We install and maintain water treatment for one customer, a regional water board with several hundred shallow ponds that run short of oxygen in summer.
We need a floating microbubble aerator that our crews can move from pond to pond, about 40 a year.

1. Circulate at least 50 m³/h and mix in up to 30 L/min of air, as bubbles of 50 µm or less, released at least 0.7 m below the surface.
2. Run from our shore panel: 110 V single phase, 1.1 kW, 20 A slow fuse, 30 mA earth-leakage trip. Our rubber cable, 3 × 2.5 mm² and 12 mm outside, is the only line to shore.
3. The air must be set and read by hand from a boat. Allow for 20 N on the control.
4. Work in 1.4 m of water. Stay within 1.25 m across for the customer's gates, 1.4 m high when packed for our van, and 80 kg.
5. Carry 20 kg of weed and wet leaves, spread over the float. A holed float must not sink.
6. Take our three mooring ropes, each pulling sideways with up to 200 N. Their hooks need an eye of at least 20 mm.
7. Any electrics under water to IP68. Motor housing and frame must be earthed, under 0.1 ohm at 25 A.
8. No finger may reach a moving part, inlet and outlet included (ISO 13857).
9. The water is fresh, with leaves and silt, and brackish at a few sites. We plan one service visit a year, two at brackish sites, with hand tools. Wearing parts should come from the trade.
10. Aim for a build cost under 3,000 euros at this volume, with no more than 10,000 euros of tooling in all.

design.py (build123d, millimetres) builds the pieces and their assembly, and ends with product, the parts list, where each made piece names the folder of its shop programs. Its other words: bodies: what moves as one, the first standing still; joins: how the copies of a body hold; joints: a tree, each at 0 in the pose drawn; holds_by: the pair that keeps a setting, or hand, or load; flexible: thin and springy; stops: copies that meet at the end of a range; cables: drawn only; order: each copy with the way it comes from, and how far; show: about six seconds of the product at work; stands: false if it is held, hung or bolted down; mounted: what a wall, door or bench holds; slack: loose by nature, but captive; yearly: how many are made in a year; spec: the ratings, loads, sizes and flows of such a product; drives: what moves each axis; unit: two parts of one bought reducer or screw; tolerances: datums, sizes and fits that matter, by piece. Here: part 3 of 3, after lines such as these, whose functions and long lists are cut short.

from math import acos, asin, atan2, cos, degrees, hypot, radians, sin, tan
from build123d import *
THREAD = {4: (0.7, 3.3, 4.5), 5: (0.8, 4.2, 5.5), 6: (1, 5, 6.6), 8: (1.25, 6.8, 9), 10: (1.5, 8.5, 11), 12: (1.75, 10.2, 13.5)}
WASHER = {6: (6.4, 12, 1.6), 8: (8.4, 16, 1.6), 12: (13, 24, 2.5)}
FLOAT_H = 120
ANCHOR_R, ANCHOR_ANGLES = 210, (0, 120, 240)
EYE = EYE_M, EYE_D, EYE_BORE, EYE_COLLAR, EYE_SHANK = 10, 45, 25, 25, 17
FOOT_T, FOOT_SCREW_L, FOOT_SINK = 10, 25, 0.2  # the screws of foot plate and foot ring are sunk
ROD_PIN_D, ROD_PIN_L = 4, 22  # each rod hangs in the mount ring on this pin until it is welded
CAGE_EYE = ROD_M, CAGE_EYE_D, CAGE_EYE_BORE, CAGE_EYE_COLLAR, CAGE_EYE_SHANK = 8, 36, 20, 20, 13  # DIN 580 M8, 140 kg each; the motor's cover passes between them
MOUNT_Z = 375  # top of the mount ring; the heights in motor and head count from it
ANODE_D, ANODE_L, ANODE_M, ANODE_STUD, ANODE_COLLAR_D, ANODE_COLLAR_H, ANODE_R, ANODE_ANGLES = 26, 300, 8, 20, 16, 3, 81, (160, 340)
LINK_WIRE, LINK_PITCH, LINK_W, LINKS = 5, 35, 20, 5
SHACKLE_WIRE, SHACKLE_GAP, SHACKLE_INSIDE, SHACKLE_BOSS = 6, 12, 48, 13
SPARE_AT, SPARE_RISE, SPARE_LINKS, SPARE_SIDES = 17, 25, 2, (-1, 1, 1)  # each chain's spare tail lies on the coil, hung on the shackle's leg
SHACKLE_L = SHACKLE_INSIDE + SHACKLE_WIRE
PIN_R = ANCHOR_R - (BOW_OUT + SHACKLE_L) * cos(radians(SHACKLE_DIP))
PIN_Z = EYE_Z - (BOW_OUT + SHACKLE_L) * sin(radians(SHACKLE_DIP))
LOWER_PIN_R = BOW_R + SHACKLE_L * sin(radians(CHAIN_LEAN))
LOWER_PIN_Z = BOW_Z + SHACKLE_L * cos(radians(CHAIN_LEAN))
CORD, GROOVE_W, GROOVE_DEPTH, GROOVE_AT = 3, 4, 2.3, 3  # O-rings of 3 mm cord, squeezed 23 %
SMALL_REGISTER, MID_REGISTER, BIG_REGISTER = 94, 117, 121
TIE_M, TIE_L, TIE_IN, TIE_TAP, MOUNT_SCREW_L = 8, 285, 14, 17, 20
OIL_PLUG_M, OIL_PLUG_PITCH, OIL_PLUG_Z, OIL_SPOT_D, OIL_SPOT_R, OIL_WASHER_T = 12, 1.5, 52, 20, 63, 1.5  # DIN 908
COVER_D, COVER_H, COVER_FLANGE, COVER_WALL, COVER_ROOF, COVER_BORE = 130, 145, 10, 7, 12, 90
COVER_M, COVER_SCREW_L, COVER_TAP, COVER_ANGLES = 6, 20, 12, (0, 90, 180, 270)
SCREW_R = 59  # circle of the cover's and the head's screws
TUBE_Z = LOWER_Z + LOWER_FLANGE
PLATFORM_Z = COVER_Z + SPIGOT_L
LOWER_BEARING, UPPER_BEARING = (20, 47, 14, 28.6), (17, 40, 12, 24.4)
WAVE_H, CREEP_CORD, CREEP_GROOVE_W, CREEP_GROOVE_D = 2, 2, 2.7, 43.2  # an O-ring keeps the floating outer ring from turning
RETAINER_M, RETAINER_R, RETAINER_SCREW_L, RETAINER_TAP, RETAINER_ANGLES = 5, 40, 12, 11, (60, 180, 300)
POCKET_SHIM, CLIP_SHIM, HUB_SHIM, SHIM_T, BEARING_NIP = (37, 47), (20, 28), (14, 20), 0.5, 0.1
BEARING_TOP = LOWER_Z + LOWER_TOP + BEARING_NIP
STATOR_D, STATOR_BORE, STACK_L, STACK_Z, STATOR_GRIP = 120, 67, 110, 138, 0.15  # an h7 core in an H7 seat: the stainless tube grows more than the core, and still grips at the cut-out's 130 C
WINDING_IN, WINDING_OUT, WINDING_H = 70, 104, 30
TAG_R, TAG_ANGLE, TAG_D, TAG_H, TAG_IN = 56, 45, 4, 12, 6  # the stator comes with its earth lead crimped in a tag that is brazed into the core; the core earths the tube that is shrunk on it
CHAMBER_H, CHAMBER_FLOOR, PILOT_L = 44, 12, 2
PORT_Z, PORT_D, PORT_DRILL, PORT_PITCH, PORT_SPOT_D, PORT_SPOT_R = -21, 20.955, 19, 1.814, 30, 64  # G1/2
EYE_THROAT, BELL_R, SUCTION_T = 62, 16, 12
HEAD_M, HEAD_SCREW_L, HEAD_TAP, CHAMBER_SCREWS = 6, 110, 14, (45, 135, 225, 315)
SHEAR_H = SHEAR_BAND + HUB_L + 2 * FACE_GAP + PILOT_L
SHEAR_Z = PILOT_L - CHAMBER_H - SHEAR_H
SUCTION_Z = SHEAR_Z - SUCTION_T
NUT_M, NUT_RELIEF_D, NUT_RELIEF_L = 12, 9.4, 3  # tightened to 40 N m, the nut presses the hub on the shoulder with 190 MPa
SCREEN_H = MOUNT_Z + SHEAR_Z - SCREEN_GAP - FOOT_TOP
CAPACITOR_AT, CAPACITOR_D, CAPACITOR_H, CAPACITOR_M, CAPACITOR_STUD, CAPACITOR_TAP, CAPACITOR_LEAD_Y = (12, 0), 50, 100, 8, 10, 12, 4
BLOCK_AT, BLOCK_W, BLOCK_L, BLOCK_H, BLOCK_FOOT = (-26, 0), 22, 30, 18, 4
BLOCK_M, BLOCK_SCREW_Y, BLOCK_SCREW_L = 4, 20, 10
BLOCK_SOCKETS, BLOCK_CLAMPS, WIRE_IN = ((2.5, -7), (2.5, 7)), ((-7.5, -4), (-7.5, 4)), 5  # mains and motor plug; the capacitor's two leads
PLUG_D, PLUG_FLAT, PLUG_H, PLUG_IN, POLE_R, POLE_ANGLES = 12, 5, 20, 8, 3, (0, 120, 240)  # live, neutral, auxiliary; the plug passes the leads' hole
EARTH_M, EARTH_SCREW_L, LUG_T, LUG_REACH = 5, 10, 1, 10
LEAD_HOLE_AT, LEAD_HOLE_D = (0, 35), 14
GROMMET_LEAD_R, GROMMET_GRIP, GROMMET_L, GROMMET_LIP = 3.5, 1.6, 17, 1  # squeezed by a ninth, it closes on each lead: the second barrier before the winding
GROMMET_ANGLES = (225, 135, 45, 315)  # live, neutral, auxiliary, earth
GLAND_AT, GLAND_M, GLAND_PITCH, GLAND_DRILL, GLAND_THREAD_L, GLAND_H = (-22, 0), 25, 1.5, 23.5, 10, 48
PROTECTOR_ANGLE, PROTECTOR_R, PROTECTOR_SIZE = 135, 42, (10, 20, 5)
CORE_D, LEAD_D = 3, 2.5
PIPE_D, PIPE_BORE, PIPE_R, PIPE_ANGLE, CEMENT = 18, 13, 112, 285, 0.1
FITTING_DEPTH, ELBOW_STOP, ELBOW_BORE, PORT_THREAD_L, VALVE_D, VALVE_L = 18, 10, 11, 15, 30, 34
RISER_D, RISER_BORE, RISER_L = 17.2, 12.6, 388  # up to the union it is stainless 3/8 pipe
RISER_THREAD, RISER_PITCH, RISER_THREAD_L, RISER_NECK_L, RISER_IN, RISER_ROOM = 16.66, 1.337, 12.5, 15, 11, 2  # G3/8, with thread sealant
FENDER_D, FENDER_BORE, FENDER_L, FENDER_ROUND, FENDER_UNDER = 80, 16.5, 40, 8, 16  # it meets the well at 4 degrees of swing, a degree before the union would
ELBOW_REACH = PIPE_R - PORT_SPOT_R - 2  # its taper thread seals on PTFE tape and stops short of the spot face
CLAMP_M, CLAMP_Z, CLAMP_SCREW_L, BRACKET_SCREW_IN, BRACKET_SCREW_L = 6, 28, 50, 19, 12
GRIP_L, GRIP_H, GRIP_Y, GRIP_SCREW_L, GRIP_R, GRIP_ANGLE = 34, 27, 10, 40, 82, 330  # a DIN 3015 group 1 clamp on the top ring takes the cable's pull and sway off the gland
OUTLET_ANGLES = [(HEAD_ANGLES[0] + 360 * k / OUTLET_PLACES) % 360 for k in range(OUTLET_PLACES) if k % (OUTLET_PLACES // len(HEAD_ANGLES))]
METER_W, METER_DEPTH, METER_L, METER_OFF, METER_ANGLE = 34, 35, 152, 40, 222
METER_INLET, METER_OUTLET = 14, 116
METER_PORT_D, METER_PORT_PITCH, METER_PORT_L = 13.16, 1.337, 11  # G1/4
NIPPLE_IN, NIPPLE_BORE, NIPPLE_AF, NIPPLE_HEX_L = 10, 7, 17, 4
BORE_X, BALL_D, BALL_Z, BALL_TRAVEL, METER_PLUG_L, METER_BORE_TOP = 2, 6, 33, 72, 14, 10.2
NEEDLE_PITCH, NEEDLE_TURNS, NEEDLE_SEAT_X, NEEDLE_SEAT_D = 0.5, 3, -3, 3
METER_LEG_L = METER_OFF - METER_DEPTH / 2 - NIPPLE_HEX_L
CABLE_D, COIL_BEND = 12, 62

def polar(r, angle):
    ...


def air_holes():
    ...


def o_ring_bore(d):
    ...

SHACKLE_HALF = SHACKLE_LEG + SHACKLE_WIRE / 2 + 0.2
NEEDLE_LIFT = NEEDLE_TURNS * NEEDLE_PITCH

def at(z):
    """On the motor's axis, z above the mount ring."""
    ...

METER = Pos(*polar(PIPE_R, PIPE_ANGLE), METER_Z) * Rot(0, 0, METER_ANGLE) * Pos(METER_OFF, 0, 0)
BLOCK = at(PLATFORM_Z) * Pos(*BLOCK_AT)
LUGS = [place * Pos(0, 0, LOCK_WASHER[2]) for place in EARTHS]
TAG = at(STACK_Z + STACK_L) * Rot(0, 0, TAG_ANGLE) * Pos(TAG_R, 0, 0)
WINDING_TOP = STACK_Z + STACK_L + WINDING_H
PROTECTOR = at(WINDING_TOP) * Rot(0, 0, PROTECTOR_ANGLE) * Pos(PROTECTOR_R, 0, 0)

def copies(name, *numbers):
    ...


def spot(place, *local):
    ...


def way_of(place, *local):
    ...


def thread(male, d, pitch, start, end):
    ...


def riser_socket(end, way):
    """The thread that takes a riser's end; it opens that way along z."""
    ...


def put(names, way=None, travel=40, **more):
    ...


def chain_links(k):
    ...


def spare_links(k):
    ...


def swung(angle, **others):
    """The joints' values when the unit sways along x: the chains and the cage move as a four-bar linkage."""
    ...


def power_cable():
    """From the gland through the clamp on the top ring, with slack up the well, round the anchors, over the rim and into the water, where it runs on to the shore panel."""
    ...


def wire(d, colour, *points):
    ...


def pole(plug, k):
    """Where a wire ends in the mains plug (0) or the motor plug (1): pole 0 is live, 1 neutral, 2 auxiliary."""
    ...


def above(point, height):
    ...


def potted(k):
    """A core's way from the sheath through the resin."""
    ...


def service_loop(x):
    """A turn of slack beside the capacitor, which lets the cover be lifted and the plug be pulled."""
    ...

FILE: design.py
def in_lug(k):
    """Where a wire ends in the cable's earth lug (0) or the stator's (1)."""
    return spot(LUGS[k], LUG_REACH, 0, WIRE_IN)


def motor_lead(k):
    """From the motor plug, or for the fourth from its earth lug, over to the grommet, and down through it."""
    start, hole = pole(1, k) if k < len(POLE_ANGLES) else in_lug(1), spot(at(PLATFORM_Z) * Pos(*LEAD_HOLE_AT), *polar(GROMMET_LEAD_R, GROMMET_ANGLES[k]), 0)
    crest = ((start[0] + hole[0]) / 2, (start[1] + hole[1]) / 2, PLATFORM + 48 + 4 * k)
    return [(start, UP), (above(start, 8), UP), (crest, (hole[0] - start[0], hole[1] - start[1], 0)), (above(hole, 30), DOWN), (above(hole, -GROMMET_L - 2), DOWN)]


def stator_earth():
    """Out over the winding's head, and down between it and the tube into the tag."""
    return [(spot(TAG, -13, 9, WINDING_H + 5), way_of(TAG, 0.85, -0.45, -0.25)), (spot(TAG, 0, 0, WINDING_H - 9), DOWN), (spot(TAG, 0, 0, TAG_H - WIRE_IN + 1), DOWN)]


def capacitor_lead(k):
    """Out of the can's top, down beside it, and into its clamp."""
    start, end = (CAPACITOR_AT[0], (2 * k - 1) * CAPACITOR_LEAD_Y, PLATFORM + CAPACITOR_H - WIRE_IN + 1), spot(BLOCK, *BLOCK_CLAMPS[k], BLOCK_H - WIRE_IN + 1)
    side = 2 * k - 1
    return [(start, UP), (above(start, 8), UP), ((0, side * 14, PLATFORM + 117), (-0.75, side * 0.65, 0)), ((-18, side * 26, PLATFORM + 96), DOWN), ((-24, side * 24, PLATFORM + 62), (-0.3, -side * 0.3, -1)),
            (above(end, 14), DOWN), (end, DOWN)]


UP, DOWN = [0, 0, 1], [0, 0, -1]
PLATFORM = MOUNT_Z + PLATFORM_Z
OUTWARD = [*polar(1, PIPE_ANGLE), 0]
FRONT, BACK = way_of(METER, 1, 0, 0), way_of(METER, -1, 0, 0)
STAINLESS = {"material": "stainless steel 304", "finish": "stainless steel"}
IRON = {"material": "cast iron", "finish": "black paint"}
PVC = {"material": "PVC", "finish": "#4a4e59 plastic"}
METER_UNIT = "acrylic air flow meter 4 to 40 L/min with needle valve"
GLAND_UNIT = "IP68 barrier cable gland M25 x 1.5 with seal, strain relief and potting resin, stainless"
BLOCK_UNIT = "terminal block with two keyed, latching three-pole plugs, 250 V 20 A"
MOTOR_UNIT = "frameless two-pole capacitor-run induction motor 110 V 1100 W, class F, stator 120 x 110 with cage rotor"
SEAT_UNIT = "mechanical seal seat EN 12756 20 x 35, silicon carbide in a nitrile cup"
SEAL_UNIT = "double mechanical seal head 20 mm, carbon faces, nitrile bellows, 38 long when free"
SHACKLE_UNIT = "long D shackle 6 mm for chain, stainless"
CHAINS = ("right chain", "rear chain", "front chain")
MAST = ["Union-1", "Mast pipe-1", "Top socket-1", "Meter tube-1", "Meter elbow-1"]
METER_PARTS = ["Meter body-1", "Meter plug-1", "Meter needle-1", "Meter ball-1"]
ROTOR = ["Shaft-1", "Rotor core-1", "Rotor cage-1", *copies("Lower bearing inner ring", 1, 2), "Upper bearing inner ring-1", "Circlip shim-1", "Circlip-1", "Seal head-1", "Seal bellows-1",
         "Impeller shim-1", "Key-1", "Impeller-1", "Washer M12-1", "Impeller nut-1"]
UNIT = [
    "Mount ring-1", *copies("Cage rod", 1, 2, 3), "Top ring-1", "Foot plate-1", "Screen-1", *copies("Rod pin", 1, 2, 3), *copies("Foot screw", 1, 2, 3), "Foot ring-1", *copies("Ring screw", 1, 2, 3), *copies("Cage eye", 1, 2, 3),
    *copies("Chain shackle", 4, 5, 6), *copies("Shackle pin", 4, 5, 6), "Bearing O-ring-1",
    "Oil chamber-1", "Oil plug seal-1", "Oil plug-1", "Lower bearing plate-1", "Bearing retainer-1", *copies("Retainer screw", 1, 2, 3), "Motor tube-1", "Stator core-1", "Stator winding-1",
    "Thermal protector-1", "Upper bearing plate-1", "Stator earth tag-1", "Pocket shim-1", "Top cover-1", "Cable gland-1", "Capacitor-1", "Terminal block-1", "Big O-ring-1",
    "Lead grommet-1", "Gland potting-1", "Test plug seal-1", "Test plug-1", "Cable clamp plate-1", "Fender-1",
    *[copy for name in ("Anode", "Anode nut", "Lead plug", "Cable clamp half", "Cable clamp screw", "Earth washer", "Earth lug", "Earth spring washer", "Earth screw") for copy in copies(name, 1, 2)],
    "Upper bearing outer ring-1", "Wave spring-1", "Air chamber-1", "Bush-1", "Shear ring-1", "Suction cover-1", "Air elbow-1", "Check valve-1", "Union-1",
    "Mast pipe-1", "Top socket-1", "Meter tube-1", "Meter elbow-1", "Meter nipple-1", "Meter body-1", "Meter plug-1",
    *[copy for name in ("Block screw", "Small O-ring", "Middle O-ring", "Lower bearing outer ring", "Seal seat", "Seal cup", "Riser pipe", "Pipe bracket", "Clamp plate") for copy in copies(name, 1, 2)],
    *[copy for name in ("Tie rod", "Tie washer", "Tie nut", "Washer M8", "Mount screw", "Cover screw", "Head screw", "Washer M6", "Bracket screw", "Clamp half", "Clamp screw", "Clamp nut") for copy in copies(name, 1, 2, 3, 4)],
]

product = {
    "name": "Floating microbubble aerator",
    "yearly": 40,
    "pieces": {
        "Hull": {"folder": "hull", "material": "HDPE", "finish": "#3c4049 plastic"},
        "Deck": {"folder": "deck", "material": "HDPE", "finish": "#dedfe1 plastic"},
        "Foam core": {"folder": "foam_core", "material": "foam", "finish": "#d9cf9f plastic"},
        "Foam plug": {"folder": "foam_plug", "material": "HDPE", "finish": "#3c4049 plastic"},
        "Anchor post": {"folder": "anchor_post", **STAINLESS},
        "Backing plate": {"folder": "backing_plate", **STAINLESS},
        "Anchor gasket": {"folder": "anchor_gasket", "material": "rubber EPDM", "finish": "black rubber"},
        "Wear plate": {"folder": "wear_plate", **STAINLESS},
        "Mount ring": {"folder": "mount_ring", **STAINLESS},
        "Cage rod": {"folder": "cage_rod", **STAINLESS},
        "Top ring": {"folder": "top_ring", **STAINLESS},
        "Foot plate": {"folder": "foot_plate", **STAINLESS},
        "Foot ring": {"folder": "foot_ring", "material": "HDPE", "finish": "#3c4049 plastic"},
        "Screen": {"folder": "screen", **STAINLESS},
        "Oil chamber": {"folder": "oil_chamber", **IRON},
        "Lower bearing plate": {"folder": "lower_plate", **IRON},
        "Bearing retainer": {"folder": "bearing_retainer", **STAINLESS},
        "Motor tube": {"folder": "motor_tube", **STAINLESS},
        "Upper bearing plate": {"folder": "upper_plate", **IRON},
        "Top cover": {"folder": "top_cover", **IRON},
        "Shaft": {"folder": "shaft", "material": "stainless steel 420", "finish": "stainless steel"},
        "Air chamber": {"folder": "air_chamber", **STAINLESS},
        "Bush": {"folder": "bush", "material": "phosphor bronze", "finish": "bronze"},
        "Impeller": {"folder": "impeller", "material": "stainless steel 420", "finish": "stainless steel"},
        "Shear ring": {"folder": "shear_ring", "material": "stainless steel 420", "finish": "stainless steel"},
        "Suction cover": {"folder": "suction_cover", **STAINLESS},
        "Pipe bracket": {"folder": "pipe_bracket", **STAINLESS},
        "Riser pipe": {"folder": "riser_pipe", **STAINLESS,
                       "threads": [thread(True, RISER_THREAD, RISER_PITCH, (0, 0, end), (0, 0, end + way * RISER_THREAD_L)) for end, way in ((0, 1), (RISER_L, -1))]},
        "Mast pipe": {"folder": "mast_pipe", **PVC},
        "Top socket": {"folder": "top_socket", **PVC},
        "Meter tube": {"folder": "meter_tube", **PVC},
        "Eye bolt": {"bought": "eye bolt DIN 580 M10, stainless", **STAINLESS, "grams": 105, "threads": [thread(True, EYE_M, THREAD[EYE_M][0], (0, 0, 0), (0, 0, -EYE_SHANK))]},
        "Cage eye": {"bought": "eye bolt DIN 580 M8, stainless", **STAINLESS, "grams": 55, "threads": [thread(True, ROD_M, THREAD[ROD_M][0], (0, 0, 0), (0, 0, -CAGE_EYE_SHANK))]},
        "Rod pin": {"bought": f"spring pin ISO 8752 {ROD_PIN_D} x {ROD_PIN_L}, stainless", "material": "stainless spring steel 301", "finish": "stainless steel", "grams": 1.4},
        "Anode": {"bought": f"aluminium-zinc-indium sacrificial anode {ANODE_D} x {ANODE_L} with M8 stud, changed yearly", "material": "aluminium anode alloy", "finish": "aluminium", "grams": 455,
                  "threads": [thread(True, ANODE_M, THREAD[ANODE_M][0], (0, 0, 0), (0, 0, -ANODE_STUD))]},
        "Anchor washer": {"bought": "large washer ISO 7093 M10, stainless", **STAINLESS, "grams": 12},

        "Chain shackle": {"bought": SHACKLE_UNIT, **STAINLESS, "grams": 32, "threads": [thread(False, SHACKLE_WIRE, 1, (0, -SHACKLE_GAP / 2, SHACKLE_L), (0, -SHACKLE_HALF, SHACKLE_L))]},
        "Shackle pin": {"bought": "screw pin of the 6 mm shackle, stainless", **STAINLESS, "grams": 8, "threads": [thread(True, SHACKLE_WIRE, 1, (0, 0, 8 - 2 * SHACKLE_HALF), (0, 0, -2 * SHACKLE_HALF))]},
        "Chain link": {"bought": "long-link chain DIN 763 5 x 35, stainless", **STAINLESS, "grams": 15},
        "Clamp half": {"bought": "pipe clamp half DIN 3015 group 2, 17.2 mm", "material": "PP", "finish": "dark green plastic", "grams": 9},
        "Clamp plate": {"bought": "cover plate DIN 3015 group 2, stainless", **STAINLESS, "grams": 27},
        "Cable clamp half": {"bought": "ribbed clamp half DIN 3015 group 1, 12 mm", "material": "PP", "finish": "dark green plastic", "grams": 7},
        "Cable clamp plate": {"bought": "cover plate DIN 3015 group 1, stainless", **STAINLESS, "grams": 22},
        "Fender": {"bought": f"rubber keel roller {FENDER_D} x {FENDER_L}, {FENDER_BORE} bore", "material": "rubber EPDM", "finish": "black rubber", "grams": 215},
        "Bearing O-ring": {"bought": f"ORING {UPPER_BEARING[1] - 1}x{CREEP_CORD}", "material": "rubber NBR"},
        "Stator core": {"bought": MOTOR_UNIT, "material": "electrical steel M400-50A", "finish": "blackened steel", "grams": 5200},
        "Stator winding": {"bought": MOTOR_UNIT, "material": "copper", "finish": "copper", "grams": 2400},
        "Stator earth tag": {"bought": MOTOR_UNIT, "material": "copper", "finish": "tin", "grams": 2},
        "Rotor core": {"bought": MOTOR_UNIT, "material": "electrical steel M400-50A", "finish": "steel", "grams": 2100},
        "Rotor cage": {"bought": MOTOR_UNIT, "material": "aluminium 1050-H14", "finish": "aluminium", "grams": 270},
        "Thermal protector": {"bought": "thermal cut-out switch for the winding, 130 C, 250 V 25 A", "finish": "white plastic", "grams": 8},
        "Capacitor": {"bought": "run capacitor CBB60 100 uF 250 V, 50 x 100, with M8 stud and two leads", "finish": "white plastic", "grams": 210, "threads": [thread(True, CAPACITOR_M, THREAD[CAPACITOR_M][0], (0, 0, 0), (0, 0, -CAPACITOR_STUD))]},
        "Terminal block": {"bought": BLOCK_UNIT, "finish": "grey plastic", "grams": 18},
        "Lead plug": {"bought": BLOCK_UNIT, "finish": "black plastic", "grams": 5},
        "Earth lug": {"bought": "earth ring terminal M5, 2.5 mm2, angled", "material": "copper", "finish": "tin", "grams": 2},
        "Earth washer": {"bought": "serrated lock washer DIN 6798 A 5.3, stainless", **STAINLESS, "grams": 0.3},
        "Earth spring washer": {"bought": "conical spring washer DIN 6796 5, stainless", **STAINLESS, "grams": 0.7},
        "Tie washer": {"bought": "serrated lock washer DIN 6798 A 8.4, stainless", **STAINLESS, "grams": 0.8},
        "Lead grommet": {"bought": "slit sealing grommet for a 14 mm hole and four 2.5 mm leads", "material": "silicone", "finish": "black rubber", "grams": 3},
        "Cable gland": {"bought": GLAND_UNIT, **STAINLESS, "grams": 140, "threads": [thread(True, GLAND_M, GLAND_PITCH, (0, 0, 0), (0, 0, -GLAND_THREAD_L))]},
        "Gland potting": {"bought": GLAND_UNIT, "material": "resin", "finish": "black plastic", "grams": 10},
        **{name: {"bought": "screw plug DIN 908 M12 x 1.5, stainless", **STAINLESS, "grams": 14, "threads": [thread(True, OIL_PLUG_M, OIL_PLUG_PITCH, (0, 0, 0), (0, 0, -12))]} for name in ("Oil plug", "Test plug")},
        **{name: {"bought": "sealing ring DIN 7603 A 12 x 18, nylon", "material": "PA6", "finish": "white plastic", "grams": 0.3} for name in ("Oil plug seal", "Test plug seal")},
        "Lower bearing inner ring": {"bought": "BEARING 6204"},
        "Lower bearing outer ring": {"bought": "BEARING 6204"},
        "Upper bearing inner ring": {"bought": "BEARING 6203"},
        "Upper bearing outer ring": {"bought": "BEARING 6203"},
        "Wave spring": {"bought": "wave spring washer for a 40 mm bearing, 3.5 high when free", "material": "spring steel", "finish": "blackened steel", "grams": 2},
        "Circlip": {"bought": "circlip DIN 471 20 x 1.2", "material": "spring steel", "finish": "blackened steel", "grams": 1.3, "flexible": True},
        **{name: {"bought": f"shim ring DIN 988 {bore} x {outside}, 0.1 to 1 thick as picked, stainless", "material": "stainless spring steel 301", "finish": "stainless steel", "grams": grams}
           for name, (bore, outside), grams in (("Pocket shim", POCKET_SHIM, 2.6), ("Circlip shim", CLIP_SHIM, 1.2), ("Impeller shim", HUB_SHIM, 0.6))},
        "Seal seat": {"bought": SEAT_UNIT, "finish": "dark grey plastic", "grams": 9},
        "Seal cup": {"bought": SEAT_UNIT, "material": "rubber NBR", "finish": "black rubber", "grams": 3},
        "Seal head": {"bought": SEAL_UNIT, "finish": "blackened steel", "grams": 40},
        "Seal bellows": {"bought": SEAL_UNIT, "material": "rubber NBR", "finish": "black rubber", "grams": 5},
        "Key": {"bought": "parallel key DIN 6885 A 5 x 5 x 22, stainless", **STAINLESS, "grams": 4.1},
        **{name: {"bought": f"ORING {o_ring_bore(d)}x{CORD}", "material": "rubber NBR"} for name, d in (("Small O-ring", SMALL_REGISTER), ("Middle O-ring", MID_REGISTER), ("Big O-ring", BIG_REGISTER))},
        "Air elbow": {"bought": "reducing elbow, G3/8 female x R1/2 male, stainless", **STAINLESS, "grams": 130,
                      "threads": [thread(True, PORT_D, PORT_PITCH, (-ELBOW_REACH, 0, 0), (-ELBOW_REACH - PORT_THREAD_L, 0, 0)), riser_socket(ELBOW_STOP + RISER_ROOM, 1)]},
        "Check valve": {"bought": "spring check valve, G3/8 female, opens downward at 0.03 bar, stainless", **STAINLESS, "grams": 170, "threads": [riser_socket(0, -1), riser_socket(VALVE_L, 1)]},
        "Union": {"bought": "transition union, stainless G3/8 female end, PVC nut and 18 mm socket", **PVC, "grams": 130, "threads": [riser_socket(0, -1)]},
        "Meter elbow": {"bought": "PVC elbow, 12 mm socket x G1/4 female", **PVC, "grams": 12,
                        "threads": [thread(False, METER_PORT_D, METER_PORT_PITCH, (METER_LEG_L, 0, 0), (METER_LEG_L - METER_PORT_L, 0, 0))]},
        "Meter nipple": {"bought": "hexagon nipple G1/4 x G1/4, stainless", **STAINLESS, "grams": 22,
                         "threads": [thread(True, METER_PORT_D, METER_PORT_PITCH, (0, 0, root), (0, 0, root + way * NIPPLE_IN)) for root, way in ((0, -1), (NIPPLE_HEX_L, 1))]},
        "Meter body": {"bought": METER_UNIT, "material": "acrylic", "finish": "smoked grey clear", "grams": 195,
                       "threads": [thread(False, METER_PORT_D, METER_PORT_PITCH, (-METER_DEPTH / 2, 0, METER_OUTLET), (METER_PORT_L - METER_DEPTH / 2, 0, METER_OUTLET)),
                                   thread(False, 8, NEEDLE_PITCH, (6, 0, METER_INLET), (14 + NEEDLE_LIFT, 0, METER_INLET))]},
        "Meter plug": {"bought": METER_UNIT, **STAINLESS, "grams": 15},
        "Meter needle": {"bought": METER_UNIT, "finish": "black plastic", "grams": 9, "threads": [thread(True, 8, NEEDLE_PITCH, (0, 0, 8), (0, 0, 14))]},
        "Meter ball": {"bought": METER_UNIT, **STAINLESS, "grams": 0.9},
        **{name: {"bought": size, **STAINLESS} for name, size in {
            "Foot screw": f"ISO10642 M{ROD_M}x{FOOT_SCREW_L}", "Ring screw": f"ISO10642 M{ROD_M}x{FOOT_SCREW_L}", "Tie rod": f"ROD M{TIE_M}x{TIE_L}", "Mount screw": f"ISO4762 M{TIE_M}x{MOUNT_SCREW_L}",
            "Cover screw": f"ISO4762 M{COVER_M}x{COVER_SCREW_L}", "Head screw": f"ISO4762 M{HEAD_M}x{HEAD_SCREW_L}", "Bracket screw": f"ISO4762 M{CLAMP_M}x{BRACKET_SCREW_L}",
            "Retainer screw": f"ISO4762 M{RETAINER_M}x{RETAINER_SCREW_L}", "Earth screw": f"ISO4762 M{EARTH_M}x{EARTH_SCREW_L}", "Block screw": f"ISO4762 M{BLOCK_M}x{BLOCK_SCREW_L}",
            "Impeller nut": f"ISO7040 M{NUT_M}", "Tie nut": f"ISO7040 M{TIE_M}", "Clamp nut": f"ISO7040 M{CLAMP_M}", "Anode nut": f"ISO7040 M{ANODE_M}", "Cable clamp screw": f"ISO4762 M{CLAMP_M}x{GRIP_SCREW_L}",
            "Clamp screw": f"ISO4762 M{CLAMP_M}x{CLAMP_SCREW_L}", **{f"Washer M{d}": f"ISO7089 M{d}" for d in WASHER}}.items()},
    },
    "bodies": {
        "float": ["Hull-1"],
        **{name: chain_links(k) for k, name in enumerate(CHAINS)},
        "unit": UNIT,
        "rotor": ROTOR,
        "needle": ["Meter needle-1"],
        "ball": ["Meter ball-1"],
    },
    # Screws and eye bolts in tapped holes go in with medium threadlocker, but earth screws and tie rods with contact grease; the eyes are shimmed to stand radial, and the shackle pins are wired.
    "joins": [
        ["Deck-1", "Hull-1", "weld"], *[[plug, "Hull-1", "weld"] for plug in copies("Foam plug", 1, 2)],  # hot-gas welds
        *[[rod, "Mount ring-1", "weld"] for rod in copies("Cage rod", 1, 2, 3)], ["Screen-1", "Foot plate-1", "weld"],  # TIG, then pickled
        ["Stator core-1", "Motor tube-1", "press"], ["Rotor core-1", "Shaft-1", "press"],  # shrunk together hot
        ["Bush-1", "Air chamber-1", "press"], ["Lead grommet-1", "Upper bearing plate-1", "press"],
        *[[ring, "Shaft-1", "press"] for ring in ("Lower bearing inner ring-1", "Lower bearing inner ring-2", "Upper bearing inner ring-1", "Seal bellows-1")],
        ["Seal cup-1", "Oil chamber-1", "press"], ["Seal cup-2", "Lower bearing plate-1", "press"], ["Circlip-1", "Shaft-1", "snap"],
        ["Thermal protector-1", "Stator winding-1", "glue"],  # laced on and varnished
        *[[a, b, "glue"] for a, b in zip(MAST, MAST[1:])],  # solvent cement
        *[["Meter nipple-1", port, "glue"] for port in ("Meter body-1", "Meter elbow-1")],  # epoxy in the threads
        *[[f"Chain shackle-{k}", eye, "linked"] for k, eye in enumerate(copies("Eye bolt", 1, 2, 3) + copies("Cage eye", 1, 2, 3), 1)],
        *[[f"Rod pin-{k}", f"Cage rod-{k}", "press"] for k in (1, 2, 3)], ["Fender-1", "Riser pipe-2", "press"],
        ["Upper bearing outer ring-1", "Bearing O-ring-1", "press"],  # the rubber only stops it turning; it still slides under the wave spring
        *[[f"Clamp half-{k + outer}", f"Riser pipe-{k}", "clamp"] for k in (1, 2) for outer in (0, 2)],
        *[[a, b, "linked"] for k in range(3) for line in (chain_links(k), [f"Chain shackle-{k + 1}", *spare_links(k)]) for a, b in zip(line, line[1:])],
    ],
    "joints": [
        *[{"name": name, "type": "ball", "on": "float", "moves": name, "at": [*polar(PIN_R, angle), PIN_Z], "axis": [0, 1, 0], "slack": True} for name, angle in zip(CHAINS, ANCHOR_ANGLES)],
        {"name": "cage", "type": "ball", "on": CHAINS[0], "moves": "unit", "at": [LOWER_PIN_R, 0, LOWER_PIN_Z], "axis": [0, 1, 0], "slack": True},
        {"name": "rotor", "type": "hinge", "on": "unit", "moves": "rotor", "at": [0, 0, MOUNT_Z + BEARING_TOP], "axis": DOWN},
        {"name": "air valve", "type": "screw", "on": "unit", "moves": "needle", "at": spot(METER, 0, 0, METER_INLET), "axis": FRONT, "pitch": NEEDLE_PITCH,
         "range": [-360 * NEEDLE_TURNS, 360 * NEEDLE_TURNS], "holds_by": ["Meter body-1", "Meter needle-1"]},
        {"name": "meter ball", "type": "slide", "on": "unit", "moves": "ball", "at": spot(METER, BORE_X, 0, BALL_Z), "axis": UP, "range": [0, BALL_TRAVEL], "holds_by": "load"},
    ],
    "stops": [
        {"joint": "air valve", "at": -360 * NEEDLE_TURNS, "between": ["Meter needle-1", "Meter body-1"]},
        {"joint": "air valve", "at": 360 * NEEDLE_TURNS, "between": ["Meter needle-1", "Meter body-1"]},
        {"joint": "meter ball", "at": 0, "between": ["Meter ball-1", "Meter body-1"]},
        {"joint": "meter ball", "at": BALL_TRAVEL, "between": ["Meter ball-1", "Meter plug-1"]},
    ],
    # 1100 W at 3450 rpm, straight onto the impeller
    "drives": [{"joint": "rotor", "by": ["Stator core-1", "Rotor core-1"], "rated": 3.05, "peak": 7, "speed": 20700, "brake": False}],
    # One rail: 110 V single phase, 15 A at full load, from the shore panel with its 20 A slow fuse, overload relay set to 15 A and 30 mA earth-leakage trip; these, stop button and timer drop its contactor.
    # Power cable 3 x 2.5 mm2: clamped on the top ring, potted in the gland; live and neutral to the mains plug, earth to its own screw. The coil round the anchors holds the run to the shore.
    # Earth: from that screw through the upper plate to a second one, and by a 2.5 mm2 lead to the stator's core and its tube; by the tie rods and the bare joints to all the rest.
    # Each unit is tested at 25 A for less than 0.1 ohm from the cable's earth core to tube, oil chamber and cage.
    # Live: motor plug, thermal cut-out, common end of both windings. Neutral: main winding, and through the capacitor the auxiliary winding.
    "cables": [
        {"d": CABLE_D, "finish": "#2a2f3d rubber", "through": power_cable()},
        *[wire(CORE_D, colour, *potted(k), *service_loop(x), (above(pole(0, k), 8), DOWN), (pole(0, k), DOWN)) for k, colour, x in ((0, "brown", -18), (1, "blue", -25))],
        wire(CORE_D, "green", *potted(2), *service_loop(-32), (above(in_lug(0), 15), DOWN), (in_lug(0), DOWN)),
        wire(LEAD_D, "green", *motor_lead(3), *stator_earth()),
        wire(LEAD_D, "brown", *motor_lead(0), (spot(PROTECTOR, 0, -PROTECTOR_SIZE[1] / 2, PROTECTOR_SIZE[2] / 2), way_of(PROTECTOR, 0, 1, 0))),
        wire(LEAD_D, "brown", (spot(PROTECTOR, 0, PROTECTOR_SIZE[1] / 2, PROTECTOR_SIZE[2] / 2), way_of(PROTECTOR, 0, 1, 0)), (spot(PROTECTOR, -6, 24, 0), way_of(PROTECTOR, -0.5, 0.8, -0.35))),
        *[wire(LEAD_D, colour, *motor_lead(k), (spot(at(WINDING_TOP), *polar(PROTECTOR_R, angle), 0), DOWN)) for k, colour, angle in ((1, "blue", 90), (2, "red", 80))],
        *[wire(LEAD_D, colour, *capacitor_lead(k)) for k, colour in enumerate(("blue", "red"))],
    ],
    "order": [
        put("Mount ring-1"),
        *[step for k, angle in enumerate(ANCHOR_ANGLES, 1) for step in (
            {"group": f"rod {k}", "steps": [put(f"Cage rod-{k}"), put(f"Rod pin-{k}", (*polar(1, angle), 0))]}, put(f"@rod {k}", UP, MOUNT_Z))],
        put("Pipe bracket-1", UP), put(copies("Washer M6", 1, 2), UP), put(copies("Bracket screw", 1, 2), UP),
        {"group": "motor", "steps": [
            put("Lower bearing plate-1"), put(["Seal cup-2", "Seal seat-2"], DOWN), put("Middle O-ring-1", DOWN), put("Big O-ring-1", UP), put("Pocket shim-1", UP),
            {"group": "rotor", "steps": [
                put("Shaft-1"), put(["Rotor core-1", "Rotor cage-1"], UP, 180),  # then balanced on the end rings to G6.3, with a half key
                put(["Lower bearing inner ring-1", "Lower bearing outer ring-1"], DOWN, 200), put(["Lower bearing inner ring-2", "Lower bearing outer ring-2"], DOWN, 185),
                put("Circlip shim-1", DOWN, 175), put("Circlip-1", DOWN, 175), put(["Upper bearing inner ring-1", "Upper bearing outer ring-1"], UP, 20)]},
            put("@rotor", UP, 200),
            put("Bearing retainer-1", (-1, 0, 0), 120), put(copies("Retainer screw", 1, 2, 3), UP, 20),
            put(["Seal head-1", "Seal bellows-1"], DOWN, 150),
            {"group": "oil chamber", "steps": [put("Oil chamber-1"), put(["Seal cup-1", "Seal seat-1"], UP, 80), put("Small O-ring-1", DOWN)]},
            put("@oil chamber", DOWN, 180),
            {"group": "stator", "steps": [put("Motor tube-1"), put(["Stator core-1", "Stator winding-1", "Stator earth tag-1"], DOWN, 200), put("Thermal protector-1", UP)]},
            put("@stator", UP, 225),
            {"group": "upper plate", "steps": [  # the O-ring keeps the wave spring in its seat
                put("Upper bearing plate-1"), put("Wave spring-1", DOWN), put("Bearing O-ring-1", DOWN), put("Middle O-ring-2", DOWN), put("Small O-ring-2", UP)]},
            put("@upper plate", UP),  # the motor plug and the stator's earth lug go through their hole first, and draw the leads up after them
            put(copies("Tie rod", 1, 2, 3, 4), UP, TIE_L + 10), put(copies("Tie washer", 1, 2, 3, 4), UP), put(copies("Tie nut", 1, 2, 3, 4), UP),
            put("Oil plug seal-1", (0, 1, 0)), put("Oil plug-1", (0, 1, 0)),  # after white oil up to the port's lip
            put("Lead grommet-1", UP),  # after a leak test of the winding's room through this hole
            put("Terminal block-1", UP), put(copies("Block screw", 1, 2), UP), put("Capacitor-1", UP),
            *[put(copies(name, 1, 2), UP) for name in ("Earth washer", "Earth lug", "Earth spring washer", "Earth screw", "Lead plug")],
            {"group": "cover", "steps": [put("Top cover-1"), put("Cable gland-1", UP), put("Gland potting-1", in_place="poured")]},
            put("@cover", UP, COVER_H), put(copies("Cover screw", 1, 2, 3, 4), UP), put("Test plug seal-1", UP), put("Test plug-1", UP)]},
        put("@motor", UP, 730),
        put(copies("Washer M8", 1, 2, 3, 4), DOWN), put(copies("Mount screw", 1, 2, 3, 4), DOWN), put(copies("Anode", 1, 2), UP), put(copies("Anode nut", 1, 2), DOWN),
        {"group": "air chamber", "steps": [put("Air chamber-1"), put("Bush-1", UP, 50)]},
        put("@air chamber", DOWN, MOUNT_Z),
        put("Impeller shim-1", DOWN, 60), put("Key-1", (1, 0, 0), 20), put("Impeller-1", DOWN, 340), put("Washer M12-1", DOWN), put("Impeller nut-1", DOWN),
        put("Shear ring-1", DOWN, 340), put("Suction cover-1", DOWN, 300), put(copies("Head screw", 1, 2, 3, 4), DOWN, HEAD_SCREW_L + 10),
        {"group": "basket", "steps": [put("Foot plate-1"), put("Screen-1", UP), put("Foot ring-1", DOWN), put(copies("Ring screw", 1, 2, 3), DOWN)]},
        put("@basket", DOWN, SCREEN_H + 20), put(copies("Foot screw", 1, 2, 3), DOWN),
        put("Top ring-1", UP), put(copies("Cage eye", 1, 2, 3), UP), put("Pipe bracket-2", UP), put(copies("Washer M6", 3, 4), UP), put(copies("Bracket screw", 3, 4), UP),
        put("Air elbow-1", OUTWARD, 60), put(copies("Clamp half", 1, 2), OUTWARD),
        put("Riser pipe-1", UP, 60), put("Check valve-1", UP), put("Riser pipe-2", UP),
        put(copies("Clamp half", 3, 4), OUTWARD), put(copies("Clamp plate", 1, 2), OUTWARD),
        *[put(copies("Clamp nut", k, k + 2), (*polar(1, PIPE_ANGLE + side), 0), 120) for k, side in ((1, -90), (2, 90))],
        put(copies("Clamp screw", 1, 2, 3, 4), OUTWARD, 60), put("Fender-1", UP, 70), put("Union-1", UP),
        put("Cable clamp half-1", UP), put("Cable clamp half-2", UP), put("Cable clamp plate-1", UP), put(copies("Cable clamp screw", 1, 2), UP, 50),
        {"group": "float", "steps": [
            put("Hull-1"), put(copies("Backing plate", 1, 2, 3), UP, FLOAT_H), put(copies("Anchor post", 1, 2, 3), UP, FLOAT_H), put(copies("Backing plate", 4, 5, 6), UP), put("Deck-1", UP),
            put(copies("Anchor gasket", 1, 2, 3), UP), put(copies("Wear plate", 1, 2, 3), UP), put(copies("Eye bolt", 1, 2, 3), UP),
            put(copies("Anchor gasket", 4, 5, 6), DOWN), put(copies("Anchor washer", 1, 2, 3), DOWN), put(copies("Eye bolt", 4, 5, 6), DOWN),
            put("Foam core-1", in_place="poured"), put(copies("Foam plug", 1, 2), DOWN)]},
        put("@float", UP, 200),
        put(copies("Chain shackle", *range(1, 7)), in_place="threaded"),
        *[put([links[k] for links in map(chain_links, range(3))], in_place="threaded") for k in range(LINKS)],
        *[put([links[k] for links in map(spare_links, range(3))], in_place="threaded") for k in range(SPARE_LINKS)],
        *[put(copies("Shackle pin", k + 1, k + 4), (*polar(1, angle + 90), 0), 30) for k, angle in enumerate(ANCHOR_ANGLES)],
        put("Mast pipe-1", UP), put("Top socket-1", UP), put("Meter tube-1", UP),
        {"group": "meter", "steps": [put(METER_PARTS), put("Meter nipple-1", BACK), put("Meter elbow-1", BACK)]},
        put("@meter", UP),
    ],
    "show": [
        {"move": {"air valve": -360 * NEEDLE_TURNS, "rotor": 720}, "seconds": 1},
        {"move": swung(3, **{"air valve": 360, "meter ball": 40, "rotor": 2160}), "seconds": 1.4},
        {"move": swung(0, **{"air valve": 720, "meter ball": 56, "rotor": 3600}), "seconds": 1.2, "steady": True},
        {"move": swung(-3, **{"meter ball": 52, "rotor": 5040}), "seconds": 1.2, "steady": True},
        {"move": swung(0, **{"meter ball": 55, "rotor": 6480}), "seconds": 1.2, "steady": True},
    ],
    "tolerances": {"Motor tube": {"features": [{"at": [(STATOR_D - STATOR_GRIP) / 2, 0, STACK_Z - TUBE_Z + STACK_L / 2], "size": "H7"}]}},
    # The hull is fixed to nothing: it floats, moored by ropes on the eyes under it
    "stands": False,
    "mounted": ["Hull-1"],
    "spec": {
        "grams": 70000, "volts": 110, "watts": 1100, "ip": 68,
        "mates": [["Air chamber-1", "G1/2"]],
        "loads": [{"joint": "rotor", "newton_metres": 3.05}, {"on": "Meter body-1", "newtons": 20, "way": BACK, "at": spot(METER, METER_DEPTH / 2, 0, METER_INLET)}],
        # The air is sucked: its 0.5 bar lie below the atmosphere
        "flows": [
            {"of": "air", "bar": 0.5, "in": spot(METER, 2 - METER_DEPTH / 2, 0, METER_INLET), "out": spot(at(2 - CHAMBER_H) * Rot(0, 0, PIPE_ANGLE), *air_holes()[0], 0),
             "open": {"air valve": 360 * NEEDLE_TURNS, "meter ball": 60}, "shut": {"air valve": -360 * NEEDLE_TURNS}, "bore": 1},
            {"of": "water", "bar": 0.5, "in": [EYE_THROAT / 3, 0, MOUNT_Z + SUCTION_Z + 4], "out": [*polar(SCREW_R, OUTLET_ANGLES[0]), MOUNT_Z + SHEAR_Z + SHEAR_H / 2], "bore": 5},
        ],
    },
}
